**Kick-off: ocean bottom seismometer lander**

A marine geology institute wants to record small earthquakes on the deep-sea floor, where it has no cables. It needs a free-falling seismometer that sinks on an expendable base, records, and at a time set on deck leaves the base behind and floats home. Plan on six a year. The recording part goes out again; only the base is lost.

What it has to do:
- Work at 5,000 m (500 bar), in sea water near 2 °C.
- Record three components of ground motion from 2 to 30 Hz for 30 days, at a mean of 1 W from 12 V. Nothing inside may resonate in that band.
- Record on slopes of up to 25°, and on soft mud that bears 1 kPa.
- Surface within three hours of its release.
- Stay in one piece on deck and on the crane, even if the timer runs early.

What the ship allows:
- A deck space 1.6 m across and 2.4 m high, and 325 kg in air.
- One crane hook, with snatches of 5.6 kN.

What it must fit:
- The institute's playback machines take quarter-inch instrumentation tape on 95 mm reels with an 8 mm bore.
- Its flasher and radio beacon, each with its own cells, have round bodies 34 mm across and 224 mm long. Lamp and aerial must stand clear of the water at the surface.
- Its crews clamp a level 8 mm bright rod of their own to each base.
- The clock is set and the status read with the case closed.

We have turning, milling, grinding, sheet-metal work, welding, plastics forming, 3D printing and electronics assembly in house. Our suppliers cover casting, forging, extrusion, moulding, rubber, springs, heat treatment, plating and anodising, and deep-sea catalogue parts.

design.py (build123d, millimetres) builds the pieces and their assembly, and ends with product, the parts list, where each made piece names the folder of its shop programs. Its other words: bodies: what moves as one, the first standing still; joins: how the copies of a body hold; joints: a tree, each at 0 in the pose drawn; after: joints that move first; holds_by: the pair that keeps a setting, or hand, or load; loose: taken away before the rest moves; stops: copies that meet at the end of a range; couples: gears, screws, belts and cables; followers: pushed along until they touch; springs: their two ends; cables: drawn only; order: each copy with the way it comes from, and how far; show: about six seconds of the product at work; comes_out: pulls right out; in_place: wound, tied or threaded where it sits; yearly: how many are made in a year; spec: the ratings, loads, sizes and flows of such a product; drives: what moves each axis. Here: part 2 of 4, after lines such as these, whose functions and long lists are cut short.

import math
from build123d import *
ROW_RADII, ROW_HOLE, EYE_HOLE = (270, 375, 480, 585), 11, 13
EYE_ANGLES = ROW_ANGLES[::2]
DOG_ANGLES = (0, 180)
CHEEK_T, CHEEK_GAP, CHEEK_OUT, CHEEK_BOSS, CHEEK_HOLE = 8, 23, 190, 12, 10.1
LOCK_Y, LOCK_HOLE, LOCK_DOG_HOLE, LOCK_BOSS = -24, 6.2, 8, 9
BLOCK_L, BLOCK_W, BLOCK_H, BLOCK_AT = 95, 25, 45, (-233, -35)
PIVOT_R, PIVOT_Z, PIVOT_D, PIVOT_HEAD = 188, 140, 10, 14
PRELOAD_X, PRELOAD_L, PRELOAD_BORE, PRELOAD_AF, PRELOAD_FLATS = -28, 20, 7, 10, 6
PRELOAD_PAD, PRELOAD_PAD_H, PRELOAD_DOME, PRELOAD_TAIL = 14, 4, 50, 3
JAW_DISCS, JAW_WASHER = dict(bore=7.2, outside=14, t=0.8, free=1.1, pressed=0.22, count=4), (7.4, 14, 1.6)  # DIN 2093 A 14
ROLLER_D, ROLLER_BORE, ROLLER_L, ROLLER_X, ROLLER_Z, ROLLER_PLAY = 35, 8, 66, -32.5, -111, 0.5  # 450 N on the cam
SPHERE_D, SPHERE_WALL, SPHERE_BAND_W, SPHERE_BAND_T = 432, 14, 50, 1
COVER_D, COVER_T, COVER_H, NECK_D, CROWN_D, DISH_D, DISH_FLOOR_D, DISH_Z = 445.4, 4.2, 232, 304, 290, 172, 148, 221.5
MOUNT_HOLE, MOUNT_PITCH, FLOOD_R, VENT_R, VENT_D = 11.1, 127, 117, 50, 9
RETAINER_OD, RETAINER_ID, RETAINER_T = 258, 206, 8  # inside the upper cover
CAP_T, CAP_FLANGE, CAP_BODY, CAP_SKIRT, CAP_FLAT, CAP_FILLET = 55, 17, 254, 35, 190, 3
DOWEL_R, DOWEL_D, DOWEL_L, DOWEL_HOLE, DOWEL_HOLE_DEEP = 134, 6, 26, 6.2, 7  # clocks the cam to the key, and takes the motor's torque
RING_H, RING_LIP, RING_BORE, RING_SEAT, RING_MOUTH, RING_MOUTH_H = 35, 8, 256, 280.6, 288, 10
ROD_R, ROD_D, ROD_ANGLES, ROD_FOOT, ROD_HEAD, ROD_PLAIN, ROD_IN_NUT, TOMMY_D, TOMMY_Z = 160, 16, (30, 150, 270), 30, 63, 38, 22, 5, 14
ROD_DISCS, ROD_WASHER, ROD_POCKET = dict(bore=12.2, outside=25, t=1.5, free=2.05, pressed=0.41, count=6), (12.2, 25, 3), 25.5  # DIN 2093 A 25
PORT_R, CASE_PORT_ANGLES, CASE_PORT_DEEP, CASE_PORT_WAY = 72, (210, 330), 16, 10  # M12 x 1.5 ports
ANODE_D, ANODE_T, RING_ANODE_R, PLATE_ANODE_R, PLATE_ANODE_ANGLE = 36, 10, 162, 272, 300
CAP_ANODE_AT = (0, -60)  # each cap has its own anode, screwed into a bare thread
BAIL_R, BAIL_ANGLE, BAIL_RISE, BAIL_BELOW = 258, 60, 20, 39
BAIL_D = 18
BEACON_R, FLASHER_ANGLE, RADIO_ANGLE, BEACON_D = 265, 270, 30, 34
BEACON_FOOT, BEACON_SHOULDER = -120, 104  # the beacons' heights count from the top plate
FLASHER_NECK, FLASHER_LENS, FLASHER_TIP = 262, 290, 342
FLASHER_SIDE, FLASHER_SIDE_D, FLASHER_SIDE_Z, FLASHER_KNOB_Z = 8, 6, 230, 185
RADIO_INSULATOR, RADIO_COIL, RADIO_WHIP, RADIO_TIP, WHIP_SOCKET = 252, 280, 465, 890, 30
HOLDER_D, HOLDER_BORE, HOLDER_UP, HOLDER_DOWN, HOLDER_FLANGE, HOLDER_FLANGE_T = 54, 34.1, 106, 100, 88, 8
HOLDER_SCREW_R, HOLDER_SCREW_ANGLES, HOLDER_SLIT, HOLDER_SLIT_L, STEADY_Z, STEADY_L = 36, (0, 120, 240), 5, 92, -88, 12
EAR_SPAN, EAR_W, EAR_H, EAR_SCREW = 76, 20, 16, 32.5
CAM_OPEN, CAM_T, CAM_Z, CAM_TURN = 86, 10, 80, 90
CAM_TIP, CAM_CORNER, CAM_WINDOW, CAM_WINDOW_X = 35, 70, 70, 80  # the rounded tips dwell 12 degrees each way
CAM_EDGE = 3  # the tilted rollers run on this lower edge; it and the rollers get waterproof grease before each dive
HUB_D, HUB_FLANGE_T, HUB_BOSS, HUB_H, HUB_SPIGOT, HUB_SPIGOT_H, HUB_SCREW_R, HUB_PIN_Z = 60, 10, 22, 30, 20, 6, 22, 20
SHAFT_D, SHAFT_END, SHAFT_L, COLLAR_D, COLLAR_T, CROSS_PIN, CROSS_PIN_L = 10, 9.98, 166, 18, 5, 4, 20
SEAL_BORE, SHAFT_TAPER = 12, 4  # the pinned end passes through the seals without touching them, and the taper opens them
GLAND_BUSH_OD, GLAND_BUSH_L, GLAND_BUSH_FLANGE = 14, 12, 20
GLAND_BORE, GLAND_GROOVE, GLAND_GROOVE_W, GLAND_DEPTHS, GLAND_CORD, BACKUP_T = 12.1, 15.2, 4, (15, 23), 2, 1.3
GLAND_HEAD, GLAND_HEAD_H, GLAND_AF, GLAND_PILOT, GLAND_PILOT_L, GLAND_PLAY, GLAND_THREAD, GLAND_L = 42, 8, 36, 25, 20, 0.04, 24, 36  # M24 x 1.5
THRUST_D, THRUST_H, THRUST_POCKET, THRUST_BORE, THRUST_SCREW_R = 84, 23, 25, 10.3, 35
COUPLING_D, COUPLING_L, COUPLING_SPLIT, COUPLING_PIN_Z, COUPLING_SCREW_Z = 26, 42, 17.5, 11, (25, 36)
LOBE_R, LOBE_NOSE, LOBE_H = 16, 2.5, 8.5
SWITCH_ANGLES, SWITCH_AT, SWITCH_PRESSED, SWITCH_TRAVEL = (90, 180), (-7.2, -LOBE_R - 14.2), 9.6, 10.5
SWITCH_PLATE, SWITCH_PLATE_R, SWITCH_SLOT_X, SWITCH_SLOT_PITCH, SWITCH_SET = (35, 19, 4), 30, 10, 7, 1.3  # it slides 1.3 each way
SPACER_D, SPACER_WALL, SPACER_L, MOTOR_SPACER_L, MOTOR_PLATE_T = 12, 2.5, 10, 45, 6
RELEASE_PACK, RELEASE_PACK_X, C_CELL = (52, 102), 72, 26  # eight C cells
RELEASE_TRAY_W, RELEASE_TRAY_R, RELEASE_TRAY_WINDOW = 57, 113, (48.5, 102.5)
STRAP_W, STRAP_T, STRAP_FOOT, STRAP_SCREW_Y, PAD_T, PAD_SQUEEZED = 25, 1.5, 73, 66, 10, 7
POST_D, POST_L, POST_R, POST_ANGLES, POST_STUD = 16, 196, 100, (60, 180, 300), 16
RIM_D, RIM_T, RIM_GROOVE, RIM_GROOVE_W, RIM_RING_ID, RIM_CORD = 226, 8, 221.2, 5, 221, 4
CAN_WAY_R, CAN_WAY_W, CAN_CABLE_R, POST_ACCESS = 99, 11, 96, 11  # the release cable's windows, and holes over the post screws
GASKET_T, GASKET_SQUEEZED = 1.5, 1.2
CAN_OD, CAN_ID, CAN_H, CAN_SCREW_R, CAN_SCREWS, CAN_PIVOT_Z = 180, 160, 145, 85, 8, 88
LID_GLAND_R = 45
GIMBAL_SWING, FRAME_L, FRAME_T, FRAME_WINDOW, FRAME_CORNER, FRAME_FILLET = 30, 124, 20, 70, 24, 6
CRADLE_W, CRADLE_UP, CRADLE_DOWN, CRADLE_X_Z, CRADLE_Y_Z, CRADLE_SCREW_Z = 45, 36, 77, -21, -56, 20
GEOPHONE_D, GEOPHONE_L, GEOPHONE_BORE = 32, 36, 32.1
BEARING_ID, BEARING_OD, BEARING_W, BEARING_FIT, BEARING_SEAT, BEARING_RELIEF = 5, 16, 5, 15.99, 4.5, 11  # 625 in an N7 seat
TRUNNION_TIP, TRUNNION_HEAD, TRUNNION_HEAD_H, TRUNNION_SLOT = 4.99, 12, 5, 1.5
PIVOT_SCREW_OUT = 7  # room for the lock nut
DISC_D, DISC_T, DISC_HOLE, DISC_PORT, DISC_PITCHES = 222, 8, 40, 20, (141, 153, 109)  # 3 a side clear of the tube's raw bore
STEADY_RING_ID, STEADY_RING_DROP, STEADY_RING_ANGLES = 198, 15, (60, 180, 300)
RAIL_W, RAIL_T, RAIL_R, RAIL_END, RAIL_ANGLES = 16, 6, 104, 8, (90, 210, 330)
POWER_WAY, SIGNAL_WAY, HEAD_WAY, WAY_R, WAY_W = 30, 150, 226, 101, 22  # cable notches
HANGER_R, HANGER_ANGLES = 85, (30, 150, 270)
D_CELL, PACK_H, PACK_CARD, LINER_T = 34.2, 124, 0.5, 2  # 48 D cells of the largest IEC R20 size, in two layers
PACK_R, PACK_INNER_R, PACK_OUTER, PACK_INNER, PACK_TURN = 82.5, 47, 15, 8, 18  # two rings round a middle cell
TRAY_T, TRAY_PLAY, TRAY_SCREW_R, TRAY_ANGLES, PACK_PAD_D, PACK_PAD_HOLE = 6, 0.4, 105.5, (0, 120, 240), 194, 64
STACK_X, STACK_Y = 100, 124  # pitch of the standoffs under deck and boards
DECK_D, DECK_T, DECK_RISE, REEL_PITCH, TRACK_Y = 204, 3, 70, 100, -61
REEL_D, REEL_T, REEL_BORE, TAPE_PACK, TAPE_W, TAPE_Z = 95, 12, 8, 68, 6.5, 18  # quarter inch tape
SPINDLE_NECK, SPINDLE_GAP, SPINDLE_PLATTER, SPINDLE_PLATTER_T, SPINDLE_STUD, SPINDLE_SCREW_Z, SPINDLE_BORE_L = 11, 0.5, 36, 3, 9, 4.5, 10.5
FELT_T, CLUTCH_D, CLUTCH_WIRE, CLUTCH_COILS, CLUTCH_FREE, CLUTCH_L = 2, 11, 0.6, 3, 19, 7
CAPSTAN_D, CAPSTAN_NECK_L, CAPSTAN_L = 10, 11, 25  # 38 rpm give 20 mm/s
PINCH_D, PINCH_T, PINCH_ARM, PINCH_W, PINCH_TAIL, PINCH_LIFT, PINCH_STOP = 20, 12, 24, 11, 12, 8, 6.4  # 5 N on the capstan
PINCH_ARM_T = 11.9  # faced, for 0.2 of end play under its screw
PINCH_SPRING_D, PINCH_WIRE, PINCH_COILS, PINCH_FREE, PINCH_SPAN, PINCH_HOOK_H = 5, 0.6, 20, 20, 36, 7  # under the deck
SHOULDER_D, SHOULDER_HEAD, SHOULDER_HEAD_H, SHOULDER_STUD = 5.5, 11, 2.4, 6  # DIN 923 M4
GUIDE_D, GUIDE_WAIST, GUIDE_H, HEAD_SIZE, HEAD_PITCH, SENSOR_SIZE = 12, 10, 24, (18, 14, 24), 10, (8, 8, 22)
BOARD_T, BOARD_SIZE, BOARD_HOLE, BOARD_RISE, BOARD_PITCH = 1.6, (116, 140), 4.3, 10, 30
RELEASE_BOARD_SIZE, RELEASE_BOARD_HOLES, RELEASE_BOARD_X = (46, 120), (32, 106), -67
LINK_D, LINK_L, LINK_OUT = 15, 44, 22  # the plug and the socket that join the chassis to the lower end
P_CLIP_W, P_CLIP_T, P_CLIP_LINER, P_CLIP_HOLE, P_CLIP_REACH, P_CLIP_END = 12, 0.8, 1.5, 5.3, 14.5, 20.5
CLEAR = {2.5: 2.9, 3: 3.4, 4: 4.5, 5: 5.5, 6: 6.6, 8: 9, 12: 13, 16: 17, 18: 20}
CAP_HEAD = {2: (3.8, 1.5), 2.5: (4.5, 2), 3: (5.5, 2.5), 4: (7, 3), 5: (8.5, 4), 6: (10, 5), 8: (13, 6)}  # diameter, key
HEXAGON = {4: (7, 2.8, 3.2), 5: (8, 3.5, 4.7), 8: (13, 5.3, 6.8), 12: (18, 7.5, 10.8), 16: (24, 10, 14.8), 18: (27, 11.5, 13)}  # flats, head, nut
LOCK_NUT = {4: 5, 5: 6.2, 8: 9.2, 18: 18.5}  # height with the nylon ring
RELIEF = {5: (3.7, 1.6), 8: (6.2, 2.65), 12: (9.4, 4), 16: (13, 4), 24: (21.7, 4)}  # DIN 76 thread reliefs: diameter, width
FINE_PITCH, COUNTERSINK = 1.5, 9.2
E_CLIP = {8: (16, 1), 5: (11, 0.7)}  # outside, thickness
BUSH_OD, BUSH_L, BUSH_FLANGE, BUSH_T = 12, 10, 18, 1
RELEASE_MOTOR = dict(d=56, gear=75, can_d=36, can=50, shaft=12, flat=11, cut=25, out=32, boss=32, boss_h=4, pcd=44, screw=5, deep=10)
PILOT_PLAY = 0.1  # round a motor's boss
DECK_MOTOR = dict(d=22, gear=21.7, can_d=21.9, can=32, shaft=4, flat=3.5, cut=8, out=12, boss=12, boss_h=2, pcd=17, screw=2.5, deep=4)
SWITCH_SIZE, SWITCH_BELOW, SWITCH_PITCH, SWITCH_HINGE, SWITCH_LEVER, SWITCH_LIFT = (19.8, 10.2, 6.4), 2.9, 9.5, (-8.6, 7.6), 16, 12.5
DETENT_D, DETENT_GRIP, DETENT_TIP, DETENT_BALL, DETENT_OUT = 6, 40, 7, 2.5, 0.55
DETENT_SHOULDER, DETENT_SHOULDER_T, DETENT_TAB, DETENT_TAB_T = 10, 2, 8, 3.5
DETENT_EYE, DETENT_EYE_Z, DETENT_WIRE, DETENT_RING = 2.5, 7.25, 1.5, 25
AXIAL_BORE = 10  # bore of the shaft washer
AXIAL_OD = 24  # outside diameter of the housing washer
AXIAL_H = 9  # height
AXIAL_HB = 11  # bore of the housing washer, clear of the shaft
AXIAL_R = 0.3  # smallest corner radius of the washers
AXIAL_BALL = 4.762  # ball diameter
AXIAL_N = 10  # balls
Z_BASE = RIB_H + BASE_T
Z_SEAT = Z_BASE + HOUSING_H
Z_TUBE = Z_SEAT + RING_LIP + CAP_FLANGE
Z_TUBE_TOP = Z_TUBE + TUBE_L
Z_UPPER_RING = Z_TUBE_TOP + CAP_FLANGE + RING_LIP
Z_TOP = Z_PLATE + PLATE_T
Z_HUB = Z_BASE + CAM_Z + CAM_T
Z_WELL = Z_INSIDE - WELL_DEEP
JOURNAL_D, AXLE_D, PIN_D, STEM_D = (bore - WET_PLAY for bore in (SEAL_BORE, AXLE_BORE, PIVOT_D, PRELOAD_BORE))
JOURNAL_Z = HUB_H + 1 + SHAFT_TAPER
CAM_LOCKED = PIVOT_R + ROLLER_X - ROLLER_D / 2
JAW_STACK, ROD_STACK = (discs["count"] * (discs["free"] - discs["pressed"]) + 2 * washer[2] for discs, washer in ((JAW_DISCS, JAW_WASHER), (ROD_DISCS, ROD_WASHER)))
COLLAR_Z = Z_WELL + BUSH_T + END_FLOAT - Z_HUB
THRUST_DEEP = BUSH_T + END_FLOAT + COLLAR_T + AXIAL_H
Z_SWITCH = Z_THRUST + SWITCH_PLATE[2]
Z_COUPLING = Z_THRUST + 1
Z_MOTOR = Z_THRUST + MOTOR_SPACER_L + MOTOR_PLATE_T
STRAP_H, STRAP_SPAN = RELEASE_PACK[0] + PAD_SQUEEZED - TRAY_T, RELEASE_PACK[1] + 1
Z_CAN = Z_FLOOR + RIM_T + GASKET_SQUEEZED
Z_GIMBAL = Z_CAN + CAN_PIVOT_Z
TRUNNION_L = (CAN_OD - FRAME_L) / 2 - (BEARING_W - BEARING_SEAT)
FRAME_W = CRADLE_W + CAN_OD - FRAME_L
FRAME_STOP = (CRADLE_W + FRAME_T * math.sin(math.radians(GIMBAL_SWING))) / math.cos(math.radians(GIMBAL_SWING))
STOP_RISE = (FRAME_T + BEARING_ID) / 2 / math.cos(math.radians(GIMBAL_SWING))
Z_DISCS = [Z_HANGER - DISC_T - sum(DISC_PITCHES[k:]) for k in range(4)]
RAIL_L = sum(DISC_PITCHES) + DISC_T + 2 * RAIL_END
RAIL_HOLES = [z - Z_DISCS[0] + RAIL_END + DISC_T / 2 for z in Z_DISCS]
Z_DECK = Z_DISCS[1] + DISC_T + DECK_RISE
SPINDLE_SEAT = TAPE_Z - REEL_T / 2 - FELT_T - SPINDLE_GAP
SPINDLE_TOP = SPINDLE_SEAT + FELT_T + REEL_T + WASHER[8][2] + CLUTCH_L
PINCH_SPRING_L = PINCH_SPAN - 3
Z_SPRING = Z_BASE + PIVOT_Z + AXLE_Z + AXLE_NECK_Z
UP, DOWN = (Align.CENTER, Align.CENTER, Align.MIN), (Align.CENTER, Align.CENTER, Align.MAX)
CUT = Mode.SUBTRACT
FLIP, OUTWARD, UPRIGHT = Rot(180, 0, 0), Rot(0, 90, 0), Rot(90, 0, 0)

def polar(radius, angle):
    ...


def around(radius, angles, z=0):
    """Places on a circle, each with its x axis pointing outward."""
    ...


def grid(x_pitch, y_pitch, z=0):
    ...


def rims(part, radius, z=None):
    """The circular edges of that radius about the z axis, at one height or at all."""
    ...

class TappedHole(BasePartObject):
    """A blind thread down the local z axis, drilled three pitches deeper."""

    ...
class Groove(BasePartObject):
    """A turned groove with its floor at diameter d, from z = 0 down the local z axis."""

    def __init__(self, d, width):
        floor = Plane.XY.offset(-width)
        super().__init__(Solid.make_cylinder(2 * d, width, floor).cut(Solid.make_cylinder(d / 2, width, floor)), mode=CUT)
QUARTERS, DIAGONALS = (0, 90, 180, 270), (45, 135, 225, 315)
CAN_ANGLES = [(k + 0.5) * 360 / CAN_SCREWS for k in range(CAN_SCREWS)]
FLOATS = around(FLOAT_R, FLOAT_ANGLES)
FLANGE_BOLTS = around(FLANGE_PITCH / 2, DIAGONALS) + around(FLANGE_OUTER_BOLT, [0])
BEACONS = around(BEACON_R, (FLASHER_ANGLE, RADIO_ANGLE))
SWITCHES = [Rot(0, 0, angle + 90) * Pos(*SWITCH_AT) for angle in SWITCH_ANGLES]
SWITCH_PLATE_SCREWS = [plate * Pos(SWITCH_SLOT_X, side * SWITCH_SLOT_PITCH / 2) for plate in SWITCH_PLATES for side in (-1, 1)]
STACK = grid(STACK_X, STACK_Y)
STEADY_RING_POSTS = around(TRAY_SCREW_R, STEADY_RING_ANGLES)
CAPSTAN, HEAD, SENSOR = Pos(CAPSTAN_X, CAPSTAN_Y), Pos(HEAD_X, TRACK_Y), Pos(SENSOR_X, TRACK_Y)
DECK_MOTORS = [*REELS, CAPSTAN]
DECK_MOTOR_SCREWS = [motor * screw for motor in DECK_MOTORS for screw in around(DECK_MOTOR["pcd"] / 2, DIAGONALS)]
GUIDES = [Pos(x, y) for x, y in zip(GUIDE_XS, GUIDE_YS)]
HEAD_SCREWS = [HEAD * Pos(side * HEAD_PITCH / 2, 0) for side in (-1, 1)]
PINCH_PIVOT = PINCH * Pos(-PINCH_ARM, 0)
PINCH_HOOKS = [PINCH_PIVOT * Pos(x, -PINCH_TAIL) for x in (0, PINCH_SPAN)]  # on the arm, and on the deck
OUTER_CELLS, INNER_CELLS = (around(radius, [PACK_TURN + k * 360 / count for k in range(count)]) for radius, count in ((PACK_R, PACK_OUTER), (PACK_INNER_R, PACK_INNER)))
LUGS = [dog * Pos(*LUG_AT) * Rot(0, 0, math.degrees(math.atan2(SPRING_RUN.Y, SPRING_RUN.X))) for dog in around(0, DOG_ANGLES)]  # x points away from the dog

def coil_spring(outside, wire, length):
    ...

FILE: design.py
def make_retaining_ring():
    with BuildPart() as ring:
        with BuildSketch():
            Circle(RETAINER_OD / 2)
            Circle(RETAINER_ID / 2, mode=CUT)
            with Locations(around(FLOOD_R, QUARTERS)):
                Circle(4, mode=CUT)  # M8
        extrude(amount=RETAINER_T)
    return ring.part


def make_bail():
    with BuildPart() as bail:
        with BuildLine(Plane.XZ) as path:
            Line((BAIL_R, -BAIL_BELOW), (BAIL_R, BAIL_RISE))
            CenterArc((0, BAIL_RISE), BAIL_R, 0, 180)
            Line((-BAIL_R, BAIL_RISE), (-BAIL_R, -BAIL_BELOW))
        with BuildSketch(Plane.XY.offset(-BAIL_BELOW)), Locations((BAIL_R, 0)):
            Circle(BAIL_D / 2)
        sweep(path=path.wire())
    return bail.part


def ear_outline():
    with BuildSketch() as outline:
        Circle(HOLDER_D / 2)
        Rectangle(EAR_W, EAR_SPAN)
        fillet(outline.vertices().filter_by(lambda v: abs(v.Y) < HOLDER_D / 2 and abs(abs(v.X) - EAR_W / 2) < 1e-3), 3)
    return outline.sketch


def make_beacon_holder():
    with BuildPart() as holder:
        with Locations((0, 0, -HOLDER_DOWN)):
            Cylinder(HOLDER_D / 2, HOLDER_DOWN + HOLDER_UP, align=UP)
        chamfer(rims(holder, HOLDER_D / 2, -HOLDER_DOWN), 1)
        Cylinder(HOLDER_FLANGE / 2, HOLDER_FLANGE_T, align=UP)
        extrude(Pos(0, 0, HOLDER_UP) * ear_outline(), amount=-EAR_H, dir=(0, 0, 1))
        Hole(HOLDER_BORE / 2)
        with Locations(around(HOLDER_SCREW_R, HOLDER_SCREW_ANGLES)):
            Hole(CLEAR[5] / 2, HOLDER_FLANGE_T)
        with BuildSketch(Plane.XZ), Locations((0, HOLDER_UP)):
            SlotOverall(2 * HOLDER_SLIT_L, HOLDER_SLIT, rotation=90)
        extrude(amount=EAR_SPAN, both=True, mode=CUT)
        with Locations([Pos(0, side * EAR_SCREW, HOLDER_UP - EAR_H / 2) * OUTWARD for side in (-1, 1)]):
            Hole(CLEAR[4] / 2)
        with Locations(Pos(0, 0, STEADY_Z) * UPRIGHT):
            Hole(2.5)  # M5, for two steady screws
    return holder.part


# ---------------------------------------------------------------- the release drive

def cam_outline():
    tip_x, tip_y = polar(CAM_LOCKED, CAM_TIP)
    with BuildSketch() as outline:
        with BuildLine():
            for side in (-1, 1):
                ThreePointArc((side * tip_x, -tip_y), (side * CAM_LOCKED, 0), (side * tip_x, tip_y))
                ThreePointArc((-tip_x, side * tip_y), (0, side * CAM_OPEN), (tip_x, side * tip_y))
        make_face()
        fillet(outline.vertices(), CAM_CORNER)
    return outline.sketch


def make_release_cam():
    with BuildPart() as cam:
        extrude(cam_outline(), amount=CAM_T, dir=(0, 0, 1))
        fillet(cam.edges().group_by(Axis.Z)[0], CAM_EDGE)
        with Locations(around(CAM_WINDOW_X, DOG_ANGLES)):
            Hole(CAM_WINDOW / 2)
        Hole(HUB_SPIGOT / 2)
        with Locations(around(HUB_SCREW_R, DIAGONALS)):
            Hole(CLEAR[6] / 2)
    return cam.part


def make_cam_hub():
    with BuildPart() as hub:
        Cylinder(HUB_D / 2, HUB_FLANGE_T, align=UP)
        Cylinder(HUB_BOSS / 2, HUB_H, align=UP)
        Cylinder(HUB_SPIGOT / 2 - 0.05, HUB_SPIGOT_H, align=DOWN)
        chamfer(rims(hub, HUB_SPIGOT / 2 - 0.05, -HUB_SPIGOT_H) + rims(hub, HUB_BOSS / 2, HUB_H), 0.8)
        Hole(SHAFT_D / 2)
        with Locations(around(HUB_SCREW_R, DIAGONALS)):
            Hole(3)  # M6
        with Locations(Pos(0, 0, HUB_PIN_Z) * OUTWARD):
            Hole(CROSS_PIN / 2)
    return hub.part


def make_release_shaft():
    with BuildPart() as shaft:
        Cylinder(SHAFT_END / 2, SHAFT_L, align=UP)
        chamfer(rims(shaft, SHAFT_END / 2), 1)
        with Locations((0, 0, JOURNAL_Z)):
            Cone(SHAFT_END / 2, JOURNAL_D / 2, SHAFT_TAPER, align=DOWN)
            Cylinder(JOURNAL_D / 2, COLLAR_Z - JOURNAL_Z, align=UP)
        with Locations((0, 0, COLLAR_Z)):
            Cylinder(COLLAR_D / 2, COLLAR_T, align=UP)
        with Locations([Pos(0, 0, z) * OUTWARD for z in (HUB_PIN_Z, Z_COUPLING + COUPLING_PIN_Z - Z_HUB)]):
            Hole(CROSS_PIN / 2)
    return shaft.part


def make_shaft_gland():
    """Its sea face lies on z = 0."""
    pilot, top = (GLAND_PILOT - GLAND_PLAY) / 2, GLAND_HEAD_H + GLAND_L
    with BuildPart() as gland:
        Cylinder(GLAND_HEAD / 2, GLAND_HEAD_H, align=UP)
        Cylinder(pilot, GLAND_HEAD_H + GLAND_PILOT_L, align=UP)
        Cylinder(GLAND_THREAD / 2, top, align=UP)
        with Locations(Pos(0, 0, GLAND_HEAD_H + GLAND_PILOT_L) * FLIP):
            Groove(*RELIEF[GLAND_THREAD])
        chamfer(rims(gland, GLAND_THREAD / 2, top) + rims(gland, GLAND_HEAD / 2, 0), 1)
        chamfer(rims(gland, pilot, GLAND_HEAD_H + GLAND_PILOT_L), 0.5)
        Hole(GLAND_BORE / 2)
        Hole(GLAND_BUSH_OD / 2, GLAND_BUSH_L)
        chamfer(rims(gland, GLAND_BUSH_OD / 2, 0), 0.5)
        with Locations([(0, 0, depth) for depth in GLAND_DEPTHS]):
            Cylinder(GLAND_GROOVE / 2, GLAND_GROOVE_W, align=UP, mode=CUT)
        with Locations(around(GLAND_AF / 2, (90, 270))):
            Box(GLAND_AF, GLAND_AF, GLAND_HEAD_H, align=(Align.MIN, Align.CENTER, Align.MIN), mode=CUT)
    return gland.part


def make_thrust_housing():
    with BuildPart() as housing:
        Cylinder(THRUST_D / 2, THRUST_H, align=UP)
        chamfer(rims(housing, THRUST_D / 2), 0.8)
        Hole(THRUST_BORE / 2)
        Hole(THRUST_POCKET / 2, THRUST_DEEP)
        chamfer(rims(housing, THRUST_POCKET / 2, 0), 0.8)
        with Locations(around(THRUST_SCREW_R, DIAGONALS)):
            Hole(CLEAR[6] / 2)
        with Locations((0, 0, THRUST_H)), Locations(SWITCH_PLATE_SCREWS):
            TappedHole(3, 8)
    return housing.part


def make_switch_plate():
    length, width, thick = SWITCH_PLATE
    with BuildPart() as plate:
        with BuildSketch():
            RectangleRounded(length, width, 2)
            with Locations((SWITCH_SLOT_X, 0)):
                SlotCenterToCenter(SWITCH_SLOT_PITCH + 2 * SWITCH_SET, CLEAR[3], rotation=90, mode=CUT)
            with Locations((SWITCH_AT[0], SWITCH_AT[1] + SWITCH_PLATE_R)), GridLocations(SWITCH_PITCH, 0, 2, 1):
                Circle(1, mode=CUT)  # M2
        extrude(amount=thick)
    return plate.part


def lobe_outline():
    nose = LOBE_R - LOBE_NOSE
    flank = math.degrees(math.asin((COUPLING_D / 2 - LOBE_NOSE) / nose))
    (base_x, base_y), (nose_x, nose_y) = polar(COUPLING_D / 2, flank), polar(LOBE_NOSE, flank)
    with BuildSketch() as outline:
        with BuildLine():
            ThreePointArc((-base_x, base_y), (0, -COUPLING_D / 2), (base_x, base_y))
            ThreePointArc((nose_x, nose + nose_y), (0, LOBE_R), (-nose_x, nose + nose_y))
            for side in (-1, 1):
                Line((side * base_x, base_y), (side * nose_x, nose + nose_y))
        make_face()
    return outline.sketch


def make_coupling():
    with BuildPart() as coupling:
        Cylinder(COUPLING_D / 2, COUPLING_L, align=UP)
        extrude(lobe_outline(), amount=LOBE_H, dir=(0, 0, 1))  # presses the limit switches
        Hole(SHAFT_D / 2)
        with Locations((0, 0, COUPLING_L)):
            Hole(RELEASE_MOTOR["shaft"] / 2, COUPLING_L - COUPLING_SPLIT)
        with Locations(Pos(0, 0, COUPLING_PIN_Z) * OUTWARD):
            Hole(CROSS_PIN / 2)
        with Locations([Pos(0, 0, z) * OUTWARD for z in COUPLING_SCREW_Z]):
            Cylinder(3, COUPLING_D, align=UP, mode=CUT)  # M6, onto the motor's flat
    return coupling.part


def spacer_tube(length):
    with BuildPart() as spacer:
        Cylinder(SPACER_D / 2, length, align=UP)
        Hole(SPACER_D / 2 - SPACER_WALL)
    return spacer.part


def make_spacer():
    return spacer_tube(SPACER_L)


def make_motor_spacer():
    return spacer_tube(MOTOR_SPACER_L)


def make_motor_plate():
    with BuildPart() as plate:
        with BuildSketch():
            Circle(THRUST_D / 2 + 2)
            Circle((RELEASE_MOTOR["boss"] + PILOT_PLAY) / 2, mode=CUT)
            with Locations(around(THRUST_SCREW_R, DIAGONALS)):
                Circle(CLEAR[6] / 2, mode=CUT)
            with Locations(around(RELEASE_MOTOR["pcd"] / 2, DIAGONALS)):
                Circle(CLEAR[RELEASE_MOTOR["screw"]] / 2, mode=CUT)
        extrude(amount=MOTOR_PLATE_T)
    return plate.part


def make_release_tray():
    with BuildPart() as tray:
        with BuildSketch():
            Rectangle(RELEASE_TRAY_W, 2 * STRAP_FOOT)
            with Locations((-RELEASE_PACK_X, 0)):
                Circle(RELEASE_TRAY_R, mode=Mode.INTERSECT)
            Rectangle(*RELEASE_TRAY_WINDOW, mode=CUT)
            with GridLocations(0, 2 * STRAP_SCREW_Y, 1, 2):
                Circle(CLEAR[4] / 2, mode=CUT)
        extrude(amount=TRAY_T)
    return tray.part


def make_battery_strap():
    wall, top = (STRAP_SPAN + STRAP_T) / 2, STRAP_H + STRAP_T / 2
    with BuildPart() as strap:
        with BuildSketch(Plane.YZ):
            with BuildLine():
                FilletPolyline((-STRAP_FOOT, STRAP_T / 2), (-wall, STRAP_T / 2), (-wall, top), (wall, top), (wall, STRAP_T / 2), (STRAP_FOOT, STRAP_T / 2), radius=1.5 * STRAP_T)
            trace(line_width=STRAP_T)
        extrude(amount=STRAP_W / 2, both=True)
        with Locations((0, -STRAP_SCREW_Y), (0, STRAP_SCREW_Y)):
            Hole(CLEAR[4] / 2)
    return strap.part


def make_battery_cushion():
    with BuildPart() as cushion:
        Box(STRAP_W, RELEASE_PACK[1] - 6, PAD_T, align=UP)
    return cushion.part


# ---------------------------------------------------------------- the gimbal

def cable_notch():
    with BuildSketch() as notch:
        RectangleRounded(WAY_W + 10, WAY_W, 5, align=(Align.MIN, Align.CENTER))
    return notch.sketch


def make_can_post():
    with BuildPart() as post:
        Cylinder(POST_D / 2, POST_L, align=UP)
        Cylinder(4, POST_STUD, align=DOWN)  # M8
        chamfer(rims(post, 4, -POST_STUD), 1)
        Groove(*RELIEF[8])
        with Locations((0, 0, POST_L)):
            TappedHole(6, 16)
        with Locations(Pos(0, 0, POST_L / 2) * OUTWARD):
            Hole(TOMMY_D / 2)
    return post.part


def rim_blank():
    """A disc with a groove in its rim for the O-ring that steadies it in the tube."""
    with BuildPart() as disc:
        Cylinder(RIM_D / 2, RIM_T, align=UP)
        with Locations((0, 0, (RIM_T + RIM_GROOVE_W) / 2)):
            Groove(RIM_GROOVE, RIM_GROOVE_W)
    return disc.part


def can_end():
    with BuildPart() as end:
        add(rim_blank())
        with BuildSketch(), Locations(around(CAN_WAY_R, [POWER_WAY])):
            SlotOverall(WAY_W, CAN_WAY_W, rotation=90)
        extrude(amount=RIM_T, mode=CUT)
        with Locations(around(CAN_SCREW_R, CAN_ANGLES)):
            Hole(CLEAR[4] / 2)
    return end.part


def make_can_floor():
    with BuildPart() as floor:
        add(can_end())
        with Locations(around(POST_R, POST_ANGLES)):
            Hole(CLEAR[6] / 2)
    return floor.part


CAN_TRUNNIONS = around(CAN_OD / 2, [180], CAN_PIVOT_Z + STOP_RISE) + around(CAN_OD / 2, (180, 0), CAN_PIVOT_Z)  # the stop and two pivots


def make_can_wall():
    with BuildPart() as wall:
        Cylinder(CAN_OD / 2, CAN_H, align=UP)
        Hole(CAN_ID / 2)
        with Locations(Pos(0, 0, CAN_H), FLIP), Locations(around(CAN_SCREW_R, CAN_ANGLES)):
            TappedHole(4, 12)
        with Locations(CAN_TRUNNIONS), Locations(OUTWARD):
            Hole(4, CAN_OD - CAN_ID)  # M8, closed against the oil with thread sealant
    return wall.part


def make_can_lid():
    with BuildPart() as lid:
        add(can_end())
        with Locations(around(POST_R, POST_ANGLES)):
            Hole(POST_ACCESS / 2)
        with Locations(polar(LID_GLAND_R, SIGNAL_WAY)):
            Hole(6)  # M12 x 1.5
    return lid.part


def make_can_gasket():
    with BuildPart() as gasket:
        with BuildSketch():
            Circle(CAN_OD / 2 + 1)
            Circle(CAN_ID / 2 - 1, mode=CUT)
            with Locations(around(CAN_SCREW_R, CAN_ANGLES)):
                Circle(CLEAR[4] / 2, mode=CUT)
        extrude(amount=GASKET_T)
    return gasket.part


def make_gimbal_frame():
    with BuildPart() as frame:
        with BuildSketch() as outline:
            Rectangle(FRAME_L, FRAME_W)
            chamfer(outline.vertices(), FRAME_CORNER)
            RectangleRounded(FRAME_STOP, FRAME_WINDOW, FRAME_FILLET, mode=CUT)  # its ends stop the cradle
        extrude(amount=FRAME_T / 2, both=True)
        with Locations(around(FRAME_L / 2, (0, 180))), Locations(OUTWARD):
            Hole(BEARING_FIT / 2, BEARING_SEAT)
            Hole(BEARING_RELIEF / 2, BEARING_SEAT + 1)
        with Locations(UPRIGHT):
            Hole(4)  # M8
    return frame.part

def make_cradle():
    with BuildPart() as cradle:
        with Locations((0, 0, CRADLE_UP)):
            Box(CRADLE_W, CRADLE_W, CRADLE_UP + CRADLE_DOWN, align=DOWN)
            Hole(GEOPHONE_BORE / 2, GEOPHONE_L)
        with Locations(Pos(0, 0, CRADLE_X_Z) * OUTWARD, Pos(0, 0, CRADLE_Y_Z) * UPRIGHT):
            Hole(GEOPHONE_BORE / 2)
        with Locations(around(CRADLE_W / 2, (90, 270))), Locations(OUTWARD):
            Hole(BEARING_FIT / 2, BEARING_SEAT)
            Hole(BEARING_RELIEF / 2, BEARING_SEAT + 1)
        with Locations(CRADLE_SCREWS):
            Hole(2, CRADLE_W / 4)  # M4
    return cradle.part


CRADLE_SCREWS = [Rot(0, 0, angle) * Pos(CRADLE_W / 2, 0, z) * OUTWARD for angle, z in ((90, CRADLE_SCREW_Z), (90, CRADLE_X_Z), (0, CRADLE_Y_Z))]


def make_trunnion():
    with BuildPart() as screw:
        Cylinder(TRUNNION_HEAD / 2, TRUNNION_HEAD_H, align=UP)
        Cylinder(4, TRUNNION_L, align=DOWN)  # M8
        Cylinder(TRUNNION_TIP / 2, TRUNNION_L + BEARING_W, align=DOWN)
        chamfer(rims(screw, 4, -TRUNNION_L), 0.8)
        chamfer(rims(screw, TRUNNION_TIP / 2, -TRUNNION_L - BEARING_W), 0.4)
        Groove(*RELIEF[8])
        with Locations((0, 0, TRUNNION_HEAD_H)):
            Box(TRUNNION_SLOT, 2 * TRUNNION_HEAD, TRUNNION_SLOT, align=DOWN, mode=CUT)
    return screw.part


def make_pivot_screw():
    """Stands opposite a trunnion, and is run in until the bearings have no end play."""
    with BuildPart() as screw:
        with Locations((0, 0, PIVOT_SCREW_OUT)):
            Cylinder(4, PIVOT_SCREW_OUT + TRUNNION_L, align=DOWN)  # M8
        Cylinder(TRUNNION_TIP / 2, TRUNNION_L + BEARING_W, align=DOWN)
        chamfer(rims(screw, 4, -TRUNNION_L), 0.8)
        chamfer(rims(screw, TRUNNION_TIP / 2, -TRUNNION_L - BEARING_W), 0.4)
        with Locations((0, 0, PIVOT_SCREW_OUT)):
            Box(TRUNNION_SLOT, TRUNNION_HEAD, TRUNNION_SLOT, align=DOWN, mode=CUT)
    return screw.part


# ---------------------------------------------------------------- chassis and recorder

def disc_outline():
    notch = cable_notch()
    with BuildSketch() as outline:
        Circle(DISC_D / 2)
        with Locations(around(RAIL_R, RAIL_ANGLES)):
            Rectangle(RAIL_W, RAIL_W + 0.5, align=(Align.MIN, Align.CENTER), mode=CUT)
        with Locations(around(WAY_R, (POWER_WAY, SIGNAL_WAY))):
            add(notch, mode=CUT)
    return outline.sketch


def make_chassis_disc():
    with BuildPart() as disc:
        extrude(disc_outline(), amount=DISC_T)
        extrude(around(WAY_R, [HEAD_WAY])[0] * cable_notch(), amount=DISC_T, mode=CUT)
        Hole(DISC_HOLE / 2)
        with Locations(around(PORT_R, CASE_PORT_ANGLES)):
            Hole(DISC_PORT / 2)
        with Locations(around(HANGER_R, HANGER_ANGLES)):
            Hole(CLEAR[6] / 2)
        with Locations(STACK + around(TRAY_SCREW_R, TRAY_ANGLES) + STEADY_RING_POSTS):
            Hole(2)  # M4
        with Locations(around(RAIL_R, RAIL_ANGLES, DISC_T / 2)), Locations(OUTWARD):
            TappedHole(4, 12)
    return disc.part


def make_chassis_rail():
    with BuildPart() as rail:
        Box(RAIL_T, RAIL_W, RAIL_L, align=UP)
        with Locations([Pos(RAIL_T / 2, 0, z) * OUTWARD for z in RAIL_HOLES]):
            CounterSinkHole(CLEAR[4] / 2, COUNTERSINK / 2, counter_sink_angle=90)
    return rail.part


def make_steady_ring():
    with BuildPart() as ring:
        add(rim_blank())
        Hole(STEADY_RING_ID / 2)
        with Locations(STEADY_RING_POSTS):
            Hole(CLEAR[4] / 2)
    return ring.part


def make_battery_liner():
    """Keeps the cells' ends off the disc."""
    with BuildPart() as liner:
        extrude(disc_outline(), amount=LINER_T)
        with Locations(around(TRAY_SCREW_R, TRAY_ANGLES)):
            Hole(CLEAR[4] / 2)
    return liner.part


def make_battery_tray():
    with BuildPart() as tray:
        extrude(disc_outline(), amount=TRAY_T)
        Hole(PACK_R + D_CELL / 4)
        with Locations(OUTER_CELLS):
            Hole(D_CELL / 2 + TRAY_PLAY)
        with Locations(around(TRAY_SCREW_R, TRAY_ANGLES)):
            Hole(CLEAR[4] / 2)
    return tray.part


def make_battery_pad():
    with BuildPart() as pad:
        Cylinder(PACK_PAD_D / 2, PAD_T, align=UP)
        Hole(PACK_PAD_HOLE / 2)
    return pad.part


def make_tape_deck():
    with BuildPart() as deck:
        with BuildSketch():
            Circle(DECK_D / 2)
            with Locations(DECK_MOTORS):
                Circle((DECK_MOTOR["boss"] + PILOT_PLAY) / 2, mode=CUT)
            with Locations(DECK_MOTOR_SCREWS):
                Circle(CLEAR[2.5] / 2, mode=CUT)
            with Locations(STACK + GUIDES):
                Circle(CLEAR[4] / 2, mode=CUT)
            with Locations([*HEAD_SCREWS, SENSOR]):
                Circle(CLEAR[3] / 2, mode=CUT)
            for place, d in zip((PINCH_PIVOT, *PINCH_HOOKS), (4, PINCH_STOP, 3)):  # M4, the arm's stop, M3
                with Locations(place):
                    Circle(d / 2, mode=CUT)
        extrude(amount=DECK_T)
    return deck.part


def make_reel_spindle():
    with BuildPart() as spindle:
        Cylinder(SPINDLE_NECK / 2, SPINDLE_SEAT, align=UP)
        with Locations((0, 0, SPINDLE_SEAT)):
            Cylinder(SPINDLE_PLATTER / 2, SPINDLE_PLATTER_T, align=DOWN)
        Cylinder(REEL_BORE / 2 - 0.05, SPINDLE_TOP, align=UP)
        Cylinder(2.5, SPINDLE_TOP + SPINDLE_STUD, align=UP)  # M5
        chamfer(rims(spindle, REEL_BORE / 2 - 0.05, SPINDLE_TOP) + rims(spindle, 2.5, SPINDLE_TOP + SPINDLE_STUD), 0.4)
        with Locations(Pos(0, 0, SPINDLE_TOP) * FLIP):
            Groove(*RELIEF[5])
        Hole(DECK_MOTOR["shaft"] / 2, SPINDLE_BORE_L)
        with Locations(Pos(0, 0, SPINDLE_SCREW_Z) * OUTWARD):
            Cylinder(1.5, SPINDLE_NECK, align=UP, mode=CUT)  # M3, onto the motor's flat
    return spindle.part


def make_clutch_felt():
    with BuildPart() as felt:
        Cylinder(SPINDLE_PLATTER / 2, FELT_T, align=UP)
        Hole(REEL_BORE / 2)
    return felt.part


def make_clutch_spring():
    return coil_spring(CLUTCH_D, CLUTCH_WIRE, CLUTCH_L)


def make_capstan():
    with BuildPart() as capstan:
        Cylinder(SPINDLE_NECK / 2, CAPSTAN_NECK_L, align=UP)
        Cylinder(CAPSTAN_D / 2, CAPSTAN_L, align=UP)
        chamfer(rims(capstan, CAPSTAN_D / 2, CAPSTAN_L), 0.8)
        Hole(DECK_MOTOR["shaft"] / 2, SPINDLE_BORE_L)
        with Locations(Pos(0, 0, SPINDLE_SCREW_Z) * OUTWARD):
            Cylinder(1.5, SPINDLE_NECK, align=UP, mode=CUT)  # M3, onto the motor's flat
    return capstan.part


def make_pinch_arm():
    """A bell crank about the origin: the roller stands at the end of x, and the spring pulls at the tail."""
    with BuildPart() as arm:
        with BuildSketch():
            SlotCenterPoint((PINCH_ARM / 2, 0), (0, 0), PINCH_W)
            SlotCenterPoint((0, -PINCH_TAIL / 2), (0, 0), PINCH_W)
            for place, d in (((0, 0), SHOULDER_D), ((PINCH_ARM, 0), 4), ((0, -PINCH_TAIL), 3)):  # the pivot, M4, M3
                with Locations(place):
                    Circle(d / 2, mode=CUT)
        extrude(amount=PINCH_ARM_T)
    return arm.part


def make_pinch_spring():
    return coil_spring(PINCH_SPRING_D, PINCH_WIRE, PINCH_SPRING_L)


def make_tape_guide():
    with BuildPart() as guide:
        Cylinder(GUIDE_D / 2, GUIDE_H, align=UP)
        with Locations((0, 0, TAPE_Z + TAPE_W / 2)):
            Groove(GUIDE_WAIST, TAPE_W)
        with Locations(FLIP):
            TappedHole(4, 10)
    return guide.part


def bare_board(size, holes):
    with BuildPart() as board:
        with BuildSketch():
            Rectangle(*size)
            with Locations(grid(*holes)):
                Circle(BOARD_HOLE / 2, mode=CUT)
        extrude(amount=BOARD_T)
    return board.part


def make_amplifier_board():
    return bare_board(BOARD_SIZE, (STACK_X, STACK_Y))


def make_logger_board():
    return bare_board(BOARD_SIZE, (STACK_X, STACK_Y))


def make_tape_board():
    return bare_board(BOARD_SIZE, (STACK_X, STACK_Y))


def make_release_board():
    return bare_board(RELEASE_BOARD_SIZE, RELEASE_BOARD_HOLES)


# ---------------------------------------------------------------- bought units

def make_hemisphere():
    with BuildPart() as glass:
        Sphere(SPHERE_D / 2, arc_size1=0, align=None)
        Sphere(SPHERE_D / 2 - SPHERE_WALL, mode=CUT)
    return glass.part


def make_sphere_tape():
    with BuildPart() as tape:
        Sphere(SPHERE_D / 2 + SPHERE_BAND_T)
        Sphere(SPHERE_D / 2, mode=CUT)
        Box(COVER_D, COVER_D, SPHERE_BAND_W, mode=Mode.INTERSECT)
    return tape.part


def stepped(*steps):
    """A round piece from (diameter, from z, to z) steps."""
    with BuildPart() as piece:
        for d, low, high in steps:
            with Locations((0, 0, low)):
                Cylinder(d / 2, high - low, align=UP)
    return piece.part


def make_flasher():
    body = stepped((BEACON_D, BEACON_FOOT, BEACON_SHOULDER), (12, 0, FLASHER_NECK), (26, FLASHER_NECK, FLASHER_LENS))
    with BuildPart() as flasher:
        add(body)
        with Locations((0, FLASHER_SIDE, FLASHER_SIDE_Z)):
            Cylinder(FLASHER_SIDE_D / 2, FLASHER_NECK - FLASHER_SIDE_Z, align=UP)
        with Locations(Pos(0, 0, FLASHER_KNOB_Z) * UPRIGHT):
            Cylinder(FLASHER_SIDE_D / 2, FLASHER_SIDE + 2, align=DOWN)
    return flasher.part


def make_flasher_lens():
    with BuildPart() as lens:
        with Locations((0, 0, FLASHER_LENS)):
            Cylinder(14, FLASHER_TIP - FLASHER_LENS, align=UP)
        fillet(lens.edges().group_by(Axis.Z)[-1], 3)
    return lens.part


def make_radio():
    return stepped((BEACON_D, BEACON_FOOT, BEACON_SHOULDER), (10, 0, RADIO_INSULATOR))


def make_radio_insulator():
    with BuildPart() as insulator:
        with Locations((0, 0, RADIO_INSULATOR)):
            Cone(12.5, 10.5, RADIO_COIL - RADIO_INSULATOR, align=UP)
    return insulator.part


def make_radio_coil():
    return stepped((15, RADIO_COIL, 328), (18, 328, 336), (12, 336, 350), (14, 350, 364), (11, 364, 378), (3, 378, RADIO_WHIP + WHIP_SOCKET))


def make_radio_whip():
    with BuildPart() as whip:
        with Locations((0, 0, RADIO_WHIP)):
            Cylinder(4, RADIO_TIP - RADIO_WHIP, align=UP)
            Hole(1.52, WHIP_SOCKET)
    return whip.part


def make_anode():
    with BuildPart() as anode:
        Cylinder(ANODE_D / 2, ANODE_T, align=UP)
        chamfer(rims(anode, ANODE_D / 2, ANODE_T), 2)
        Hole(CLEAR[6] / 2)
    return anode.part


def port_fitting(top_d, top_h):
    """A hexagon with its own face seal on an M12 x 1.5 stub."""
    with BuildPart() as fitting:
        with BuildSketch():
            RegularPolygon(9.5, 6, major_radius=False)
        extrude(amount=8)
        Cylinder(6, 12, align=DOWN)
        Cylinder(top_d / 2, top_h, align=UP)
    return fitting.part


def make_bulkhead_connector():
    return port_fitting(15.5, 32)


def make_purge_plug():
    return port_fitting(12, 12)


def make_desiccant():
    return stepped((36, 0, 24), (4, -8, 0))


def gear_motor(d, gear, can_d, can, shaft, boss, boss_h, pcd, screw, deep, **_):
    with BuildPart() as motor:
        Cylinder(d / 2, gear, align=DOWN)
        chamfer(motor.edges().filter_by(GeomType.CIRCLE), 0.4)
        Cylinder(can_d / 2, gear + can, align=DOWN)
        fillet(motor.edges().group_by(Axis.Z)[0], 0.03 * can_d)
        Cylinder(boss / 2, boss_h, align=UP)
        Cylinder(0.16 * can_d, gear + can + 2, align=DOWN)  # rear bearing
        with Locations(around(can_d / 3, (0, 180), -gear - can)):
            Box(0.5, 0.09 * can_d, 6, align=DOWN)  # terminals
        with Locations(around(pcd / 2, DIAGONALS)):
            Hole(screw / 2, deep)
        Hole(shaft / 2 + 0.1, deep)
    return motor.part


def gear_motor_shaft(shaft, flat, cut, out, deep, **_):
    with BuildPart() as spindle:
        with Locations((0, 0, -deep)):
            Cylinder(shaft / 2, deep + out, align=UP)
        chamfer(spindle.edges().group_by(Axis.Z)[-1], 0.4)
        with Locations((flat, 0, out)):
            Box(shaft, shaft, cut, align=DOWN, mode=CUT)
    return spindle.part


def axial_helper(bore, outside):
    with BuildPart() as washer:
        Cylinder(outside / 2, (AXIAL_H - 0.55 * AXIAL_BALL) / 2, align=(Align.CENTER, Align.CENTER, Align.MIN))
        Cylinder(bore / 2, AXIAL_H, mode=Mode.SUBTRACT)
        fillet(washer.edges().filter_by(GeomType.CIRCLE).group_by(Axis.Z)[0], AXIAL_R)
        with Locations((0, 0, AXIAL_H / 2 + 0.02 * AXIAL_BALL - 0.02)):
            Torus((AXIAL_BORE + AXIAL_OD) / 4, 0.52 * AXIAL_BALL, mode=Mode.SUBTRACT)  # the groove that the balls run in
    return washer.part


def make_axial_housing_washer():
    return axial_helper(AXIAL_HB, AXIAL_OD)


def make_axial_balls():
    with BuildPart() as balls:
        Cylinder((AXIAL_BORE + AXIAL_OD) / 4 + 0.58 * AXIAL_BALL, 0.35 * AXIAL_BALL)  # the cage
        Cylinder((AXIAL_BORE + AXIAL_OD) / 4 - 0.58 * AXIAL_BALL, AXIAL_H, mode=Mode.SUBTRACT)
        with PolarLocations((AXIAL_BORE + AXIAL_OD) / 4, AXIAL_N):
            Sphere(AXIAL_BALL / 2)
    return Pos(0, 0, AXIAL_H / 2) * balls.part


def make_axial_shaft_washer():
    return Location((0, 0, AXIAL_H), (180, 0, 0)) * axial_helper(AXIAL_BORE, AXIAL_OD - 0.2)


def make_switch():
    length, height, thick = SWITCH_SIZE
    top = height - SWITCH_BELOW
    with BuildPart() as case:
        with Locations((0, top - height / 2)):
            Box(*SWITCH_SIZE, align=UP)
        chamfer(case.edges().filter_by(Axis.Z), 0.4)
        with GridLocations(SWITCH_PITCH, 0, 2, 1):
            Hole(1.175)
        with Locations((-2.5, top - 1.4, thick / 2)):
            Box(2.9, 2.8, 2.1, mode=CUT)  # the plunger's guide
        with Locations((*SWITCH_HINGE, thick / 2)):
            Cylinder(0.65, 3.8, mode=CUT)
        with Locations([(x, -SWITCH_BELOW - 3.2, thick / 2) for x in (-8, 0.8, 8)]):
            Box(0.5, 6.4, 3.2)  # terminals
    return case.part


def make_switch_lever():
    """Drawn about its hinge, at rest."""
    with BuildPart() as lever:
        with Locations(Rot(0, 0, SWITCH_LIFT)):
            Cylinder(0.6, 3.6)
            with Locations((SWITCH_LEVER / 2, 0)):
                Box(SWITCH_LEVER, 0.3, 3.6)
            with Locations((SWITCH_LEVER, 2, 1.65), (SWITCH_LEVER, 2, -1.65)):
                Box(2, 4.3, 0.3)
            with Locations((SWITCH_LEVER, 3.4)):
                Cylinder(2.4, 3)
        with Locations(Pos(6.1, 1.25) * UPRIGHT):
            Cylinder(1, 2.5, align=UP)  # plunger
    return lever.part


def make_geophone():
    with BuildPart() as geophone:
        Cylinder(GEOPHONE_D / 2, GEOPHONE_L)
        chamfer(geophone.edges().filter_by(GeomType.CIRCLE), 0.8)
        with Locations(around(5, (0, 180), GEOPHONE_L / 2)):
            Cylinder(0.8, 3, align=UP)
    return geophone.part


def make_main_battery():
    with BuildPart() as pack:
        with Locations([Location(), *INNER_CELLS, *OUTER_CELLS]):
            Cylinder(D_CELL / 2, PACK_H, align=UP)
        with Locations((0, 0, 0), (0, 0, PACK_H - PACK_CARD)):
            Cylinder(PACK_R, PACK_CARD, align=UP)  # end cards
    return pack.part


def make_release_battery():
    side, length = RELEASE_PACK
    with BuildPart() as pack:
        with BuildSketch(Plane.XZ), Locations((0, side / 2)):
            RectangleRounded(side, side, C_CELL / 2)
        extrude(amount=length / 2, both=True)
        chamfer(pack.faces().filter_by(Axis.Y).edges(), 2)
    return pack.part


def make_tape_reel():
    with BuildPart() as reel:
        Cylinder(TAPE_PACK / 2, REEL_T)
        with Locations((0, 0, REEL_T / 2 - 1), (0, 0, 1 - REEL_T / 2)):
            Cylinder(REEL_D / 2, 2)
        Hole(REEL_BORE / 2)
    return reel.part


def make_tape_head():
    with BuildPart() as head:
        Box(*HEAD_SIZE, align=UP)
        fillet(head.edges().filter_by(Axis.Z).group_by(Axis.Y)[0], 5)
        with GridLocations(HEAD_PITCH, 0, 2, 1):
            Hole(1.5, 8)
    return head.part


def make_tape_sensor():
    with BuildPart() as sensor:
        Box(*SENSOR_SIZE, align=UP)
        Hole(1.5, 8)
        with Locations([Pos(x, -SENSOR_SIZE[1] / 2, TAPE_Z) * UPRIGHT for x in (-1.8, 1.8)]):
            Hole(1.2, 0.5)
    return sensor.part


def make_pinch_roller():
    return bored(SHOULDER_D, (8, 0, PINCH_T), (PINCH_D, 0.5, PINCH_T - 0.5))


def make_link_socket():
    body = stepped((LINK_D, 0, LINK_L - 10), (8, 0, LINK_L))
    with BuildPart() as socket:
        add(body)
        Hole(6, 9)  # M12 x 1
    return socket.part


def make_link_plug():
    return stepped((12, -8, 0), (LINK_D, 0, LINK_L - 10), (8, 0, LINK_L))


def make_p_clip():
    """Its legs lie on z = 0, about the screw; band and lining are drawn as one"""
    loop = LINK_D / 2 + P_CLIP_LINER + P_CLIP_T
    with BuildPart() as clip:
        with BuildSketch(Plane.XZ), Locations((-P_CLIP_REACH, 0)):
            Rectangle(P_CLIP_END, 2 * P_CLIP_T, align=(Align.MIN, Align.MIN))
            with Locations((0, loop)):
                Circle(loop)
                Circle(LINK_D / 2, mode=CUT)
        extrude(amount=P_CLIP_W / 2, both=True)
        Hole(P_CLIP_HOLE / 2)
    return clip.part


# ---------------------------------------------------------------- standard parts

def hexagon(flats, height, bore=0):
    with BuildPart() as prism:
        with BuildSketch():
            RegularPolygon(flats / 2, 6, major_radius=False)
        extrude(amount=height)
        if bore:
            Hole(bore / 2)
    return prism.part


def socket_screw(d, length, head_d=None, head_h=None, dome=0):
    across, key = CAP_HEAD[d]
    with BuildPart() as screw:
        Cylinder((head_d or across) / 2, head_h or d, align=UP)
        fillet(screw.edges().group_by(Axis.Z)[-1], dome or 0.1 * d)
        Cylinder(d / 2, length, align=DOWN)
        with BuildSketch(Plane.XY.offset(head_h or d)):
            RegularPolygon((key - bool(dome)) / 2, 6, major_radius=False)
        extrude(amount=-0.5 * (head_h or d), mode=CUT)
    return screw.part


def button_screw(length):
    return socket_screw(8, length, 14, 4.4, 3.7)


def countersunk_screw(length):
    with BuildPart() as screw:
        Cone(2, 4.48, 2.48, align=DOWN)
        Cylinder(2, length, align=DOWN)
    return screw.part


def set_screw(d, length):
    return stepped((d, -length, 0))


def hex_bolt(d, length):
    head = hexagon(*HEXAGON[d][:2])
    with BuildPart() as bolt:
        add(head)
        Cylinder(d / 2, length, align=DOWN)
    return bolt.part


def hex_nut(d, height=None):
    return hexagon(HEXAGON[d][0], height or HEXAGON[d][2], d)


def lock_nut(d):
    body = hex_nut(d)
    with BuildPart() as nut:
        add(body)
        Cylinder(0.47 * HEXAGON[d][0], LOCK_NUT[d], align=UP)
        Hole(d / 2)
    return nut.part


def plain_ring(bore, outside, height):
    with BuildPart() as ring:
        Cylinder(outside / 2, height, align=UP)
        Hole(bore / 2)
    return ring.part


def o_ring(bore, cord):
    with BuildPart() as ring:
        Torus((bore + cord) / 2, cord / 2)
    return ring.part


def bored(bore, *steps):
    body = stepped(*steps)
    with BuildPart() as piece:
        add(body)
        Hole(bore / 2)
    return piece.part


def standoff(length):
    body = hexagon(7, length)
    with BuildPart() as post:
        add(body)
        Cylinder(2, 8, align=DOWN)
        with Locations((0, 0, length)):
            Hole(2, 8)
    return post.part


def shoulder_screw(length):
    """Its shoulder stands on z = 0, and is sold 0.1 longer than its name."""
    body = stepped((4, -SHOULDER_STUD, 0), (SHOULDER_D - 0.04, 0, length + 0.1), (SHOULDER_HEAD, length + 0.1, length + 0.1 + SHOULDER_HEAD_H))
    with BuildPart() as screw:
        add(body)
        with Locations((0, 0, length + 0.1 + SHOULDER_HEAD_H)):
            Box(1, SHOULDER_HEAD, SHOULDER_HEAD_H / 2, align=DOWN, mode=CUT)
    return screw.part


def flanged_bush(bore, outside, length, flange):
    return bored(bore, (outside, BUSH_T - length, 0), (flange, 0, BUSH_T))


def disc_spring(bore, outside, t, free, pressed, **_):
    """As it is fitted; its outer edge stands on z = 0."""
    high = free - pressed
    with BuildPart() as disc:
        with BuildSketch(Plane.XZ):
            Polygon((outside / 2, 0), (outside / 2, t), (bore / 2, high), (bore / 2, high - t), align=None)
        revolve(axis=Axis.Z)
    return disc.part


def make_dowel():
    with BuildPart() as pin:
        Cylinder(DOWEL_D / 2, DOWEL_L, align=UP)
        chamfer(pin.edges().filter_by(GeomType.CIRCLE), 0.6)
    return pin.part


def make_spring_pin():
    with BuildPart() as pin:
        Cylinder(CROSS_PIN / 2, CROSS_PIN_L)
        Hole(CROSS_PIN / 2 - 0.8)
        Box(0.5, CROSS_PIN, CROSS_PIN_L, align=(Align.CENTER, Align.MAX, Align.CENTER), mode=CUT)
    return pin.part


def make_lock_pin():
    """Its shoulder stands on z = 0, and its shank points down."""
    with BuildPart() as pin:
        Cylinder(DETENT_D / 2, DETENT_SHOULDER_T + DETENT_TAB, align=UP)
        fillet(pin.edges().sort_by(Axis.Z)[-1], 0.8)
        with Locations(around(DETENT_TAB_T / 2, (0, 180), DETENT_SHOULDER_T)):
            Box(DETENT_D, DETENT_D, DETENT_TAB, align=(Align.MIN, Align.CENTER, Align.MIN), mode=CUT)
        with Locations(Pos(0, 0, DETENT_EYE_Z) * OUTWARD):
            Hole(DETENT_EYE / 2)
        Cylinder(DETENT_SHOULDER / 2, DETENT_SHOULDER_T, align=UP)
        chamfer(rims(pin, DETENT_SHOULDER / 2), 0.3)
        Cylinder(DETENT_D / 2, DETENT_GRIP + DETENT_TIP, align=DOWN)
        chamfer(pin.edges().sort_by(Axis.Z)[0], 0.9)
        with Locations((DETENT_D / 2 + DETENT_OUT - DETENT_BALL / 2, 0, -DETENT_GRIP - DETENT_BALL / 2)):
            Sphere(DETENT_BALL / 2)
    return pin.part


def make_lock_pin_ring():
    radius = (DETENT_RING - DETENT_WIRE) / 2
    with BuildPart() as ring:
        with Locations(Pos(0, 0, DETENT_EYE_Z + radius) * UPRIGHT):
            Torus(radius, DETENT_WIRE / 2)
    return ring.part


def make_backup_ring(bore, seat):
    with BuildPart() as ring:
        Cylinder((seat - 0.1) / 2, BACKUP_T, align=UP)
        Hole(bore / 2)
        Box(seat, 0.4, 4 * BACKUP_T, align=(Align.MIN, Align.CENTER, Align.CENTER), mode=CUT)
    return ring.part


def e_clip(groove):
    outside, thick = E_CLIP[groove]
    with BuildPart() as clip:
        Cylinder(outside / 2, thick, align=UP)
        Hole(groove / 2)
        Box(outside, 0.81 * groove, 2 * thick, align=(Align.MIN, Align.CENTER, Align.CENTER), mode=CUT)
    return clip.part


def make_eye_bolt():
    with BuildPart() as bolt:
        Cylinder(6, 20.5, align=DOWN)
        Cylinder(15, 4.5, align=UP)
        with Locations((0, 0, 4.5)):
            Cone(14.7, 3.4, 5.5, align=UP)
        with Locations(Pos(0, 0, 26) * UPRIGHT):
            Torus(21, 6)
    return bolt.part


# ---------------------------------------------------------------- the lander

def at(z):
    return Pos(0, 0, z)


def put(piece, places, z=0, turn=Location()):
    """Copies of a piece at places, raised by z and then turned."""
    return [at(z) * place * turn * piece for place in places]


def stacked(feet, discs, washer):
    """The places of disc springs, which face each other in pairs, and of the washer at each end."""
    high, count = discs["free"] - discs["pressed"], discs["count"]
    springs = [at(washer[2] + (k + k % 2) * high) * (FLIP if k % 2 else Location()) for k in range(count)]
    return [[foot * place for foot in feet for place in places] for places in (springs, (Location(), at(washer[2] + count * high)))]


DOGS = [pivot * UPRIGHT for pivot in around(PIVOT_R, DOG_ANGLES, Z_BASE + PIVOT_Z)]
LOCK_PINS = [Pos(side * PIVOT_R, CHEEK_GAP / 2 + CHEEK_T, Z_BASE + PIVOT_Z + LOCK_Y) * Rot(-90, 0, -90) for side in (1, -1)]
ROLLERS = around(PIVOT_R + ROLLER_X, DOG_ANGLES, Z_BASE + PIVOT_Z)
ROLLER_ENDS = [roller * end for roller in ROLLERS for end in (at(ROLLER_Z + ROLLER_L), at(ROLLER_Z) * FLIP)]
PRELOADS = around(PIVOT_R + PRELOAD_X, DOG_ANGLES, Z_SEAT + RING_H)
JAW_SPRINGS, JAW_WASHERS = stacked([at(PRELOAD_PAD_H) * pad for pad in PRELOADS], JAW_DISCS, JAW_WASHER)
DOG_SPRINGS = [at(Z_SPRING) * lug * Rot(0, -90, 0) for lug in LUGS]
BLOCK = Pos(*BLOCK_AT, Z_BASE)
EYES, RODS = around(ROW_RADII[-1], EYE_ANGLES), around(ROD_R, ROD_ANGLES)
ROD_SPRINGS, ROD_WASHERS = stacked([at(Z_UPPER_RING - ROD_STACK) * rod for rod in RODS], ROD_DISCS, ROD_WASHER)
CAPS = [at(Z_TUBE), at(Z_TUBE_TOP) * FLIP]
FLOAT_HALVES = [place * half for half in (Location(), FLIP) for place in FLOATS]  # the upper halves come first
FLOAT_BOLTS = [place * bolt for place in FLOATS for bolt in FLANGE_BOLTS]
FLOAT_SCREWS = [place * screw for place in FLOATS for screw in around(FLOOD_R, QUARTERS)]
EARS = [beacon * Pos(0, side * EAR_SCREW, HOLDER_UP - EAR_H / 2) * OUTWARD for beacon in BEACONS for side in (-1, 1)]
STEADIES = [beacon * screw * OUTWARD for beacon in BEACONS for screw in around(BEACON_D / 2 + STEADY_L, (90, 270), STEADY_Z)]
ANODES = [Pos(*polar(PLATE_ANODE_R, PLATE_ANODE_ANGLE), Z_TOP), Pos(-RING_ANODE_R, 0, Z_UPPER_RING - RING_H) * FLIP,
          *[cap * Pos(*CAP_ANODE_AT, -CAP_T) * FLIP for cap in CAPS]]
CASE_PORTS = around(PORT_R, CASE_PORT_ANGLES, Z_TUBE_TOP + CAP_T)

THRUST_SCREWS, HANGERS, POSTS = around(THRUST_SCREW_R, DIAGONALS), around(HANGER_R, HANGER_ANGLES), around(POST_R, POST_ANGLES)
THRUST_BEARING = at(Z_WELL + THRUST_DEEP) * FLIP
MOTOR = at(Z_MOTOR) * Rot(0, 180, 180)
LEVERS = [at(Z_SWITCH) * switch * Pos(*SWITCH_HINGE, SWITCH_SIZE[2] / 2) for switch in SWITCHES]
CAN_BOLTS = around(CAN_SCREW_R, CAN_ANGLES)
BEARINGS = around(FRAME_L / 2 - BEARING_SEAT, (0, 180)) + around(CRADLE_W / 2 - BEARING_SEAT, (90, 270))
TRUNNIONS = [at(Z_CAN) * place for place in CAN_TRUNNIONS[:2]] + around(FRAME_W / 2, [90], Z_GIMBAL)
PIVOT_SCREWS = [at(Z_CAN) * CAN_TRUNNIONS[2], *around(FRAME_W / 2, [270], Z_GIMBAL)]
GEOPHONES = [at(CRADLE_UP - GEOPHONE_L / 2), at(CRADLE_X_Z) * OUTWARD, at(CRADLE_Y_Z) * UPRIGHT]
RAIL_SCREWS = [screw for z in Z_DISCS for screw in around(RAIL_R + RAIL_T, RAIL_ANGLES, z + DISC_T / 2)]
Z_TAPE = Z_DECK + DECK_T + TAPE_Z
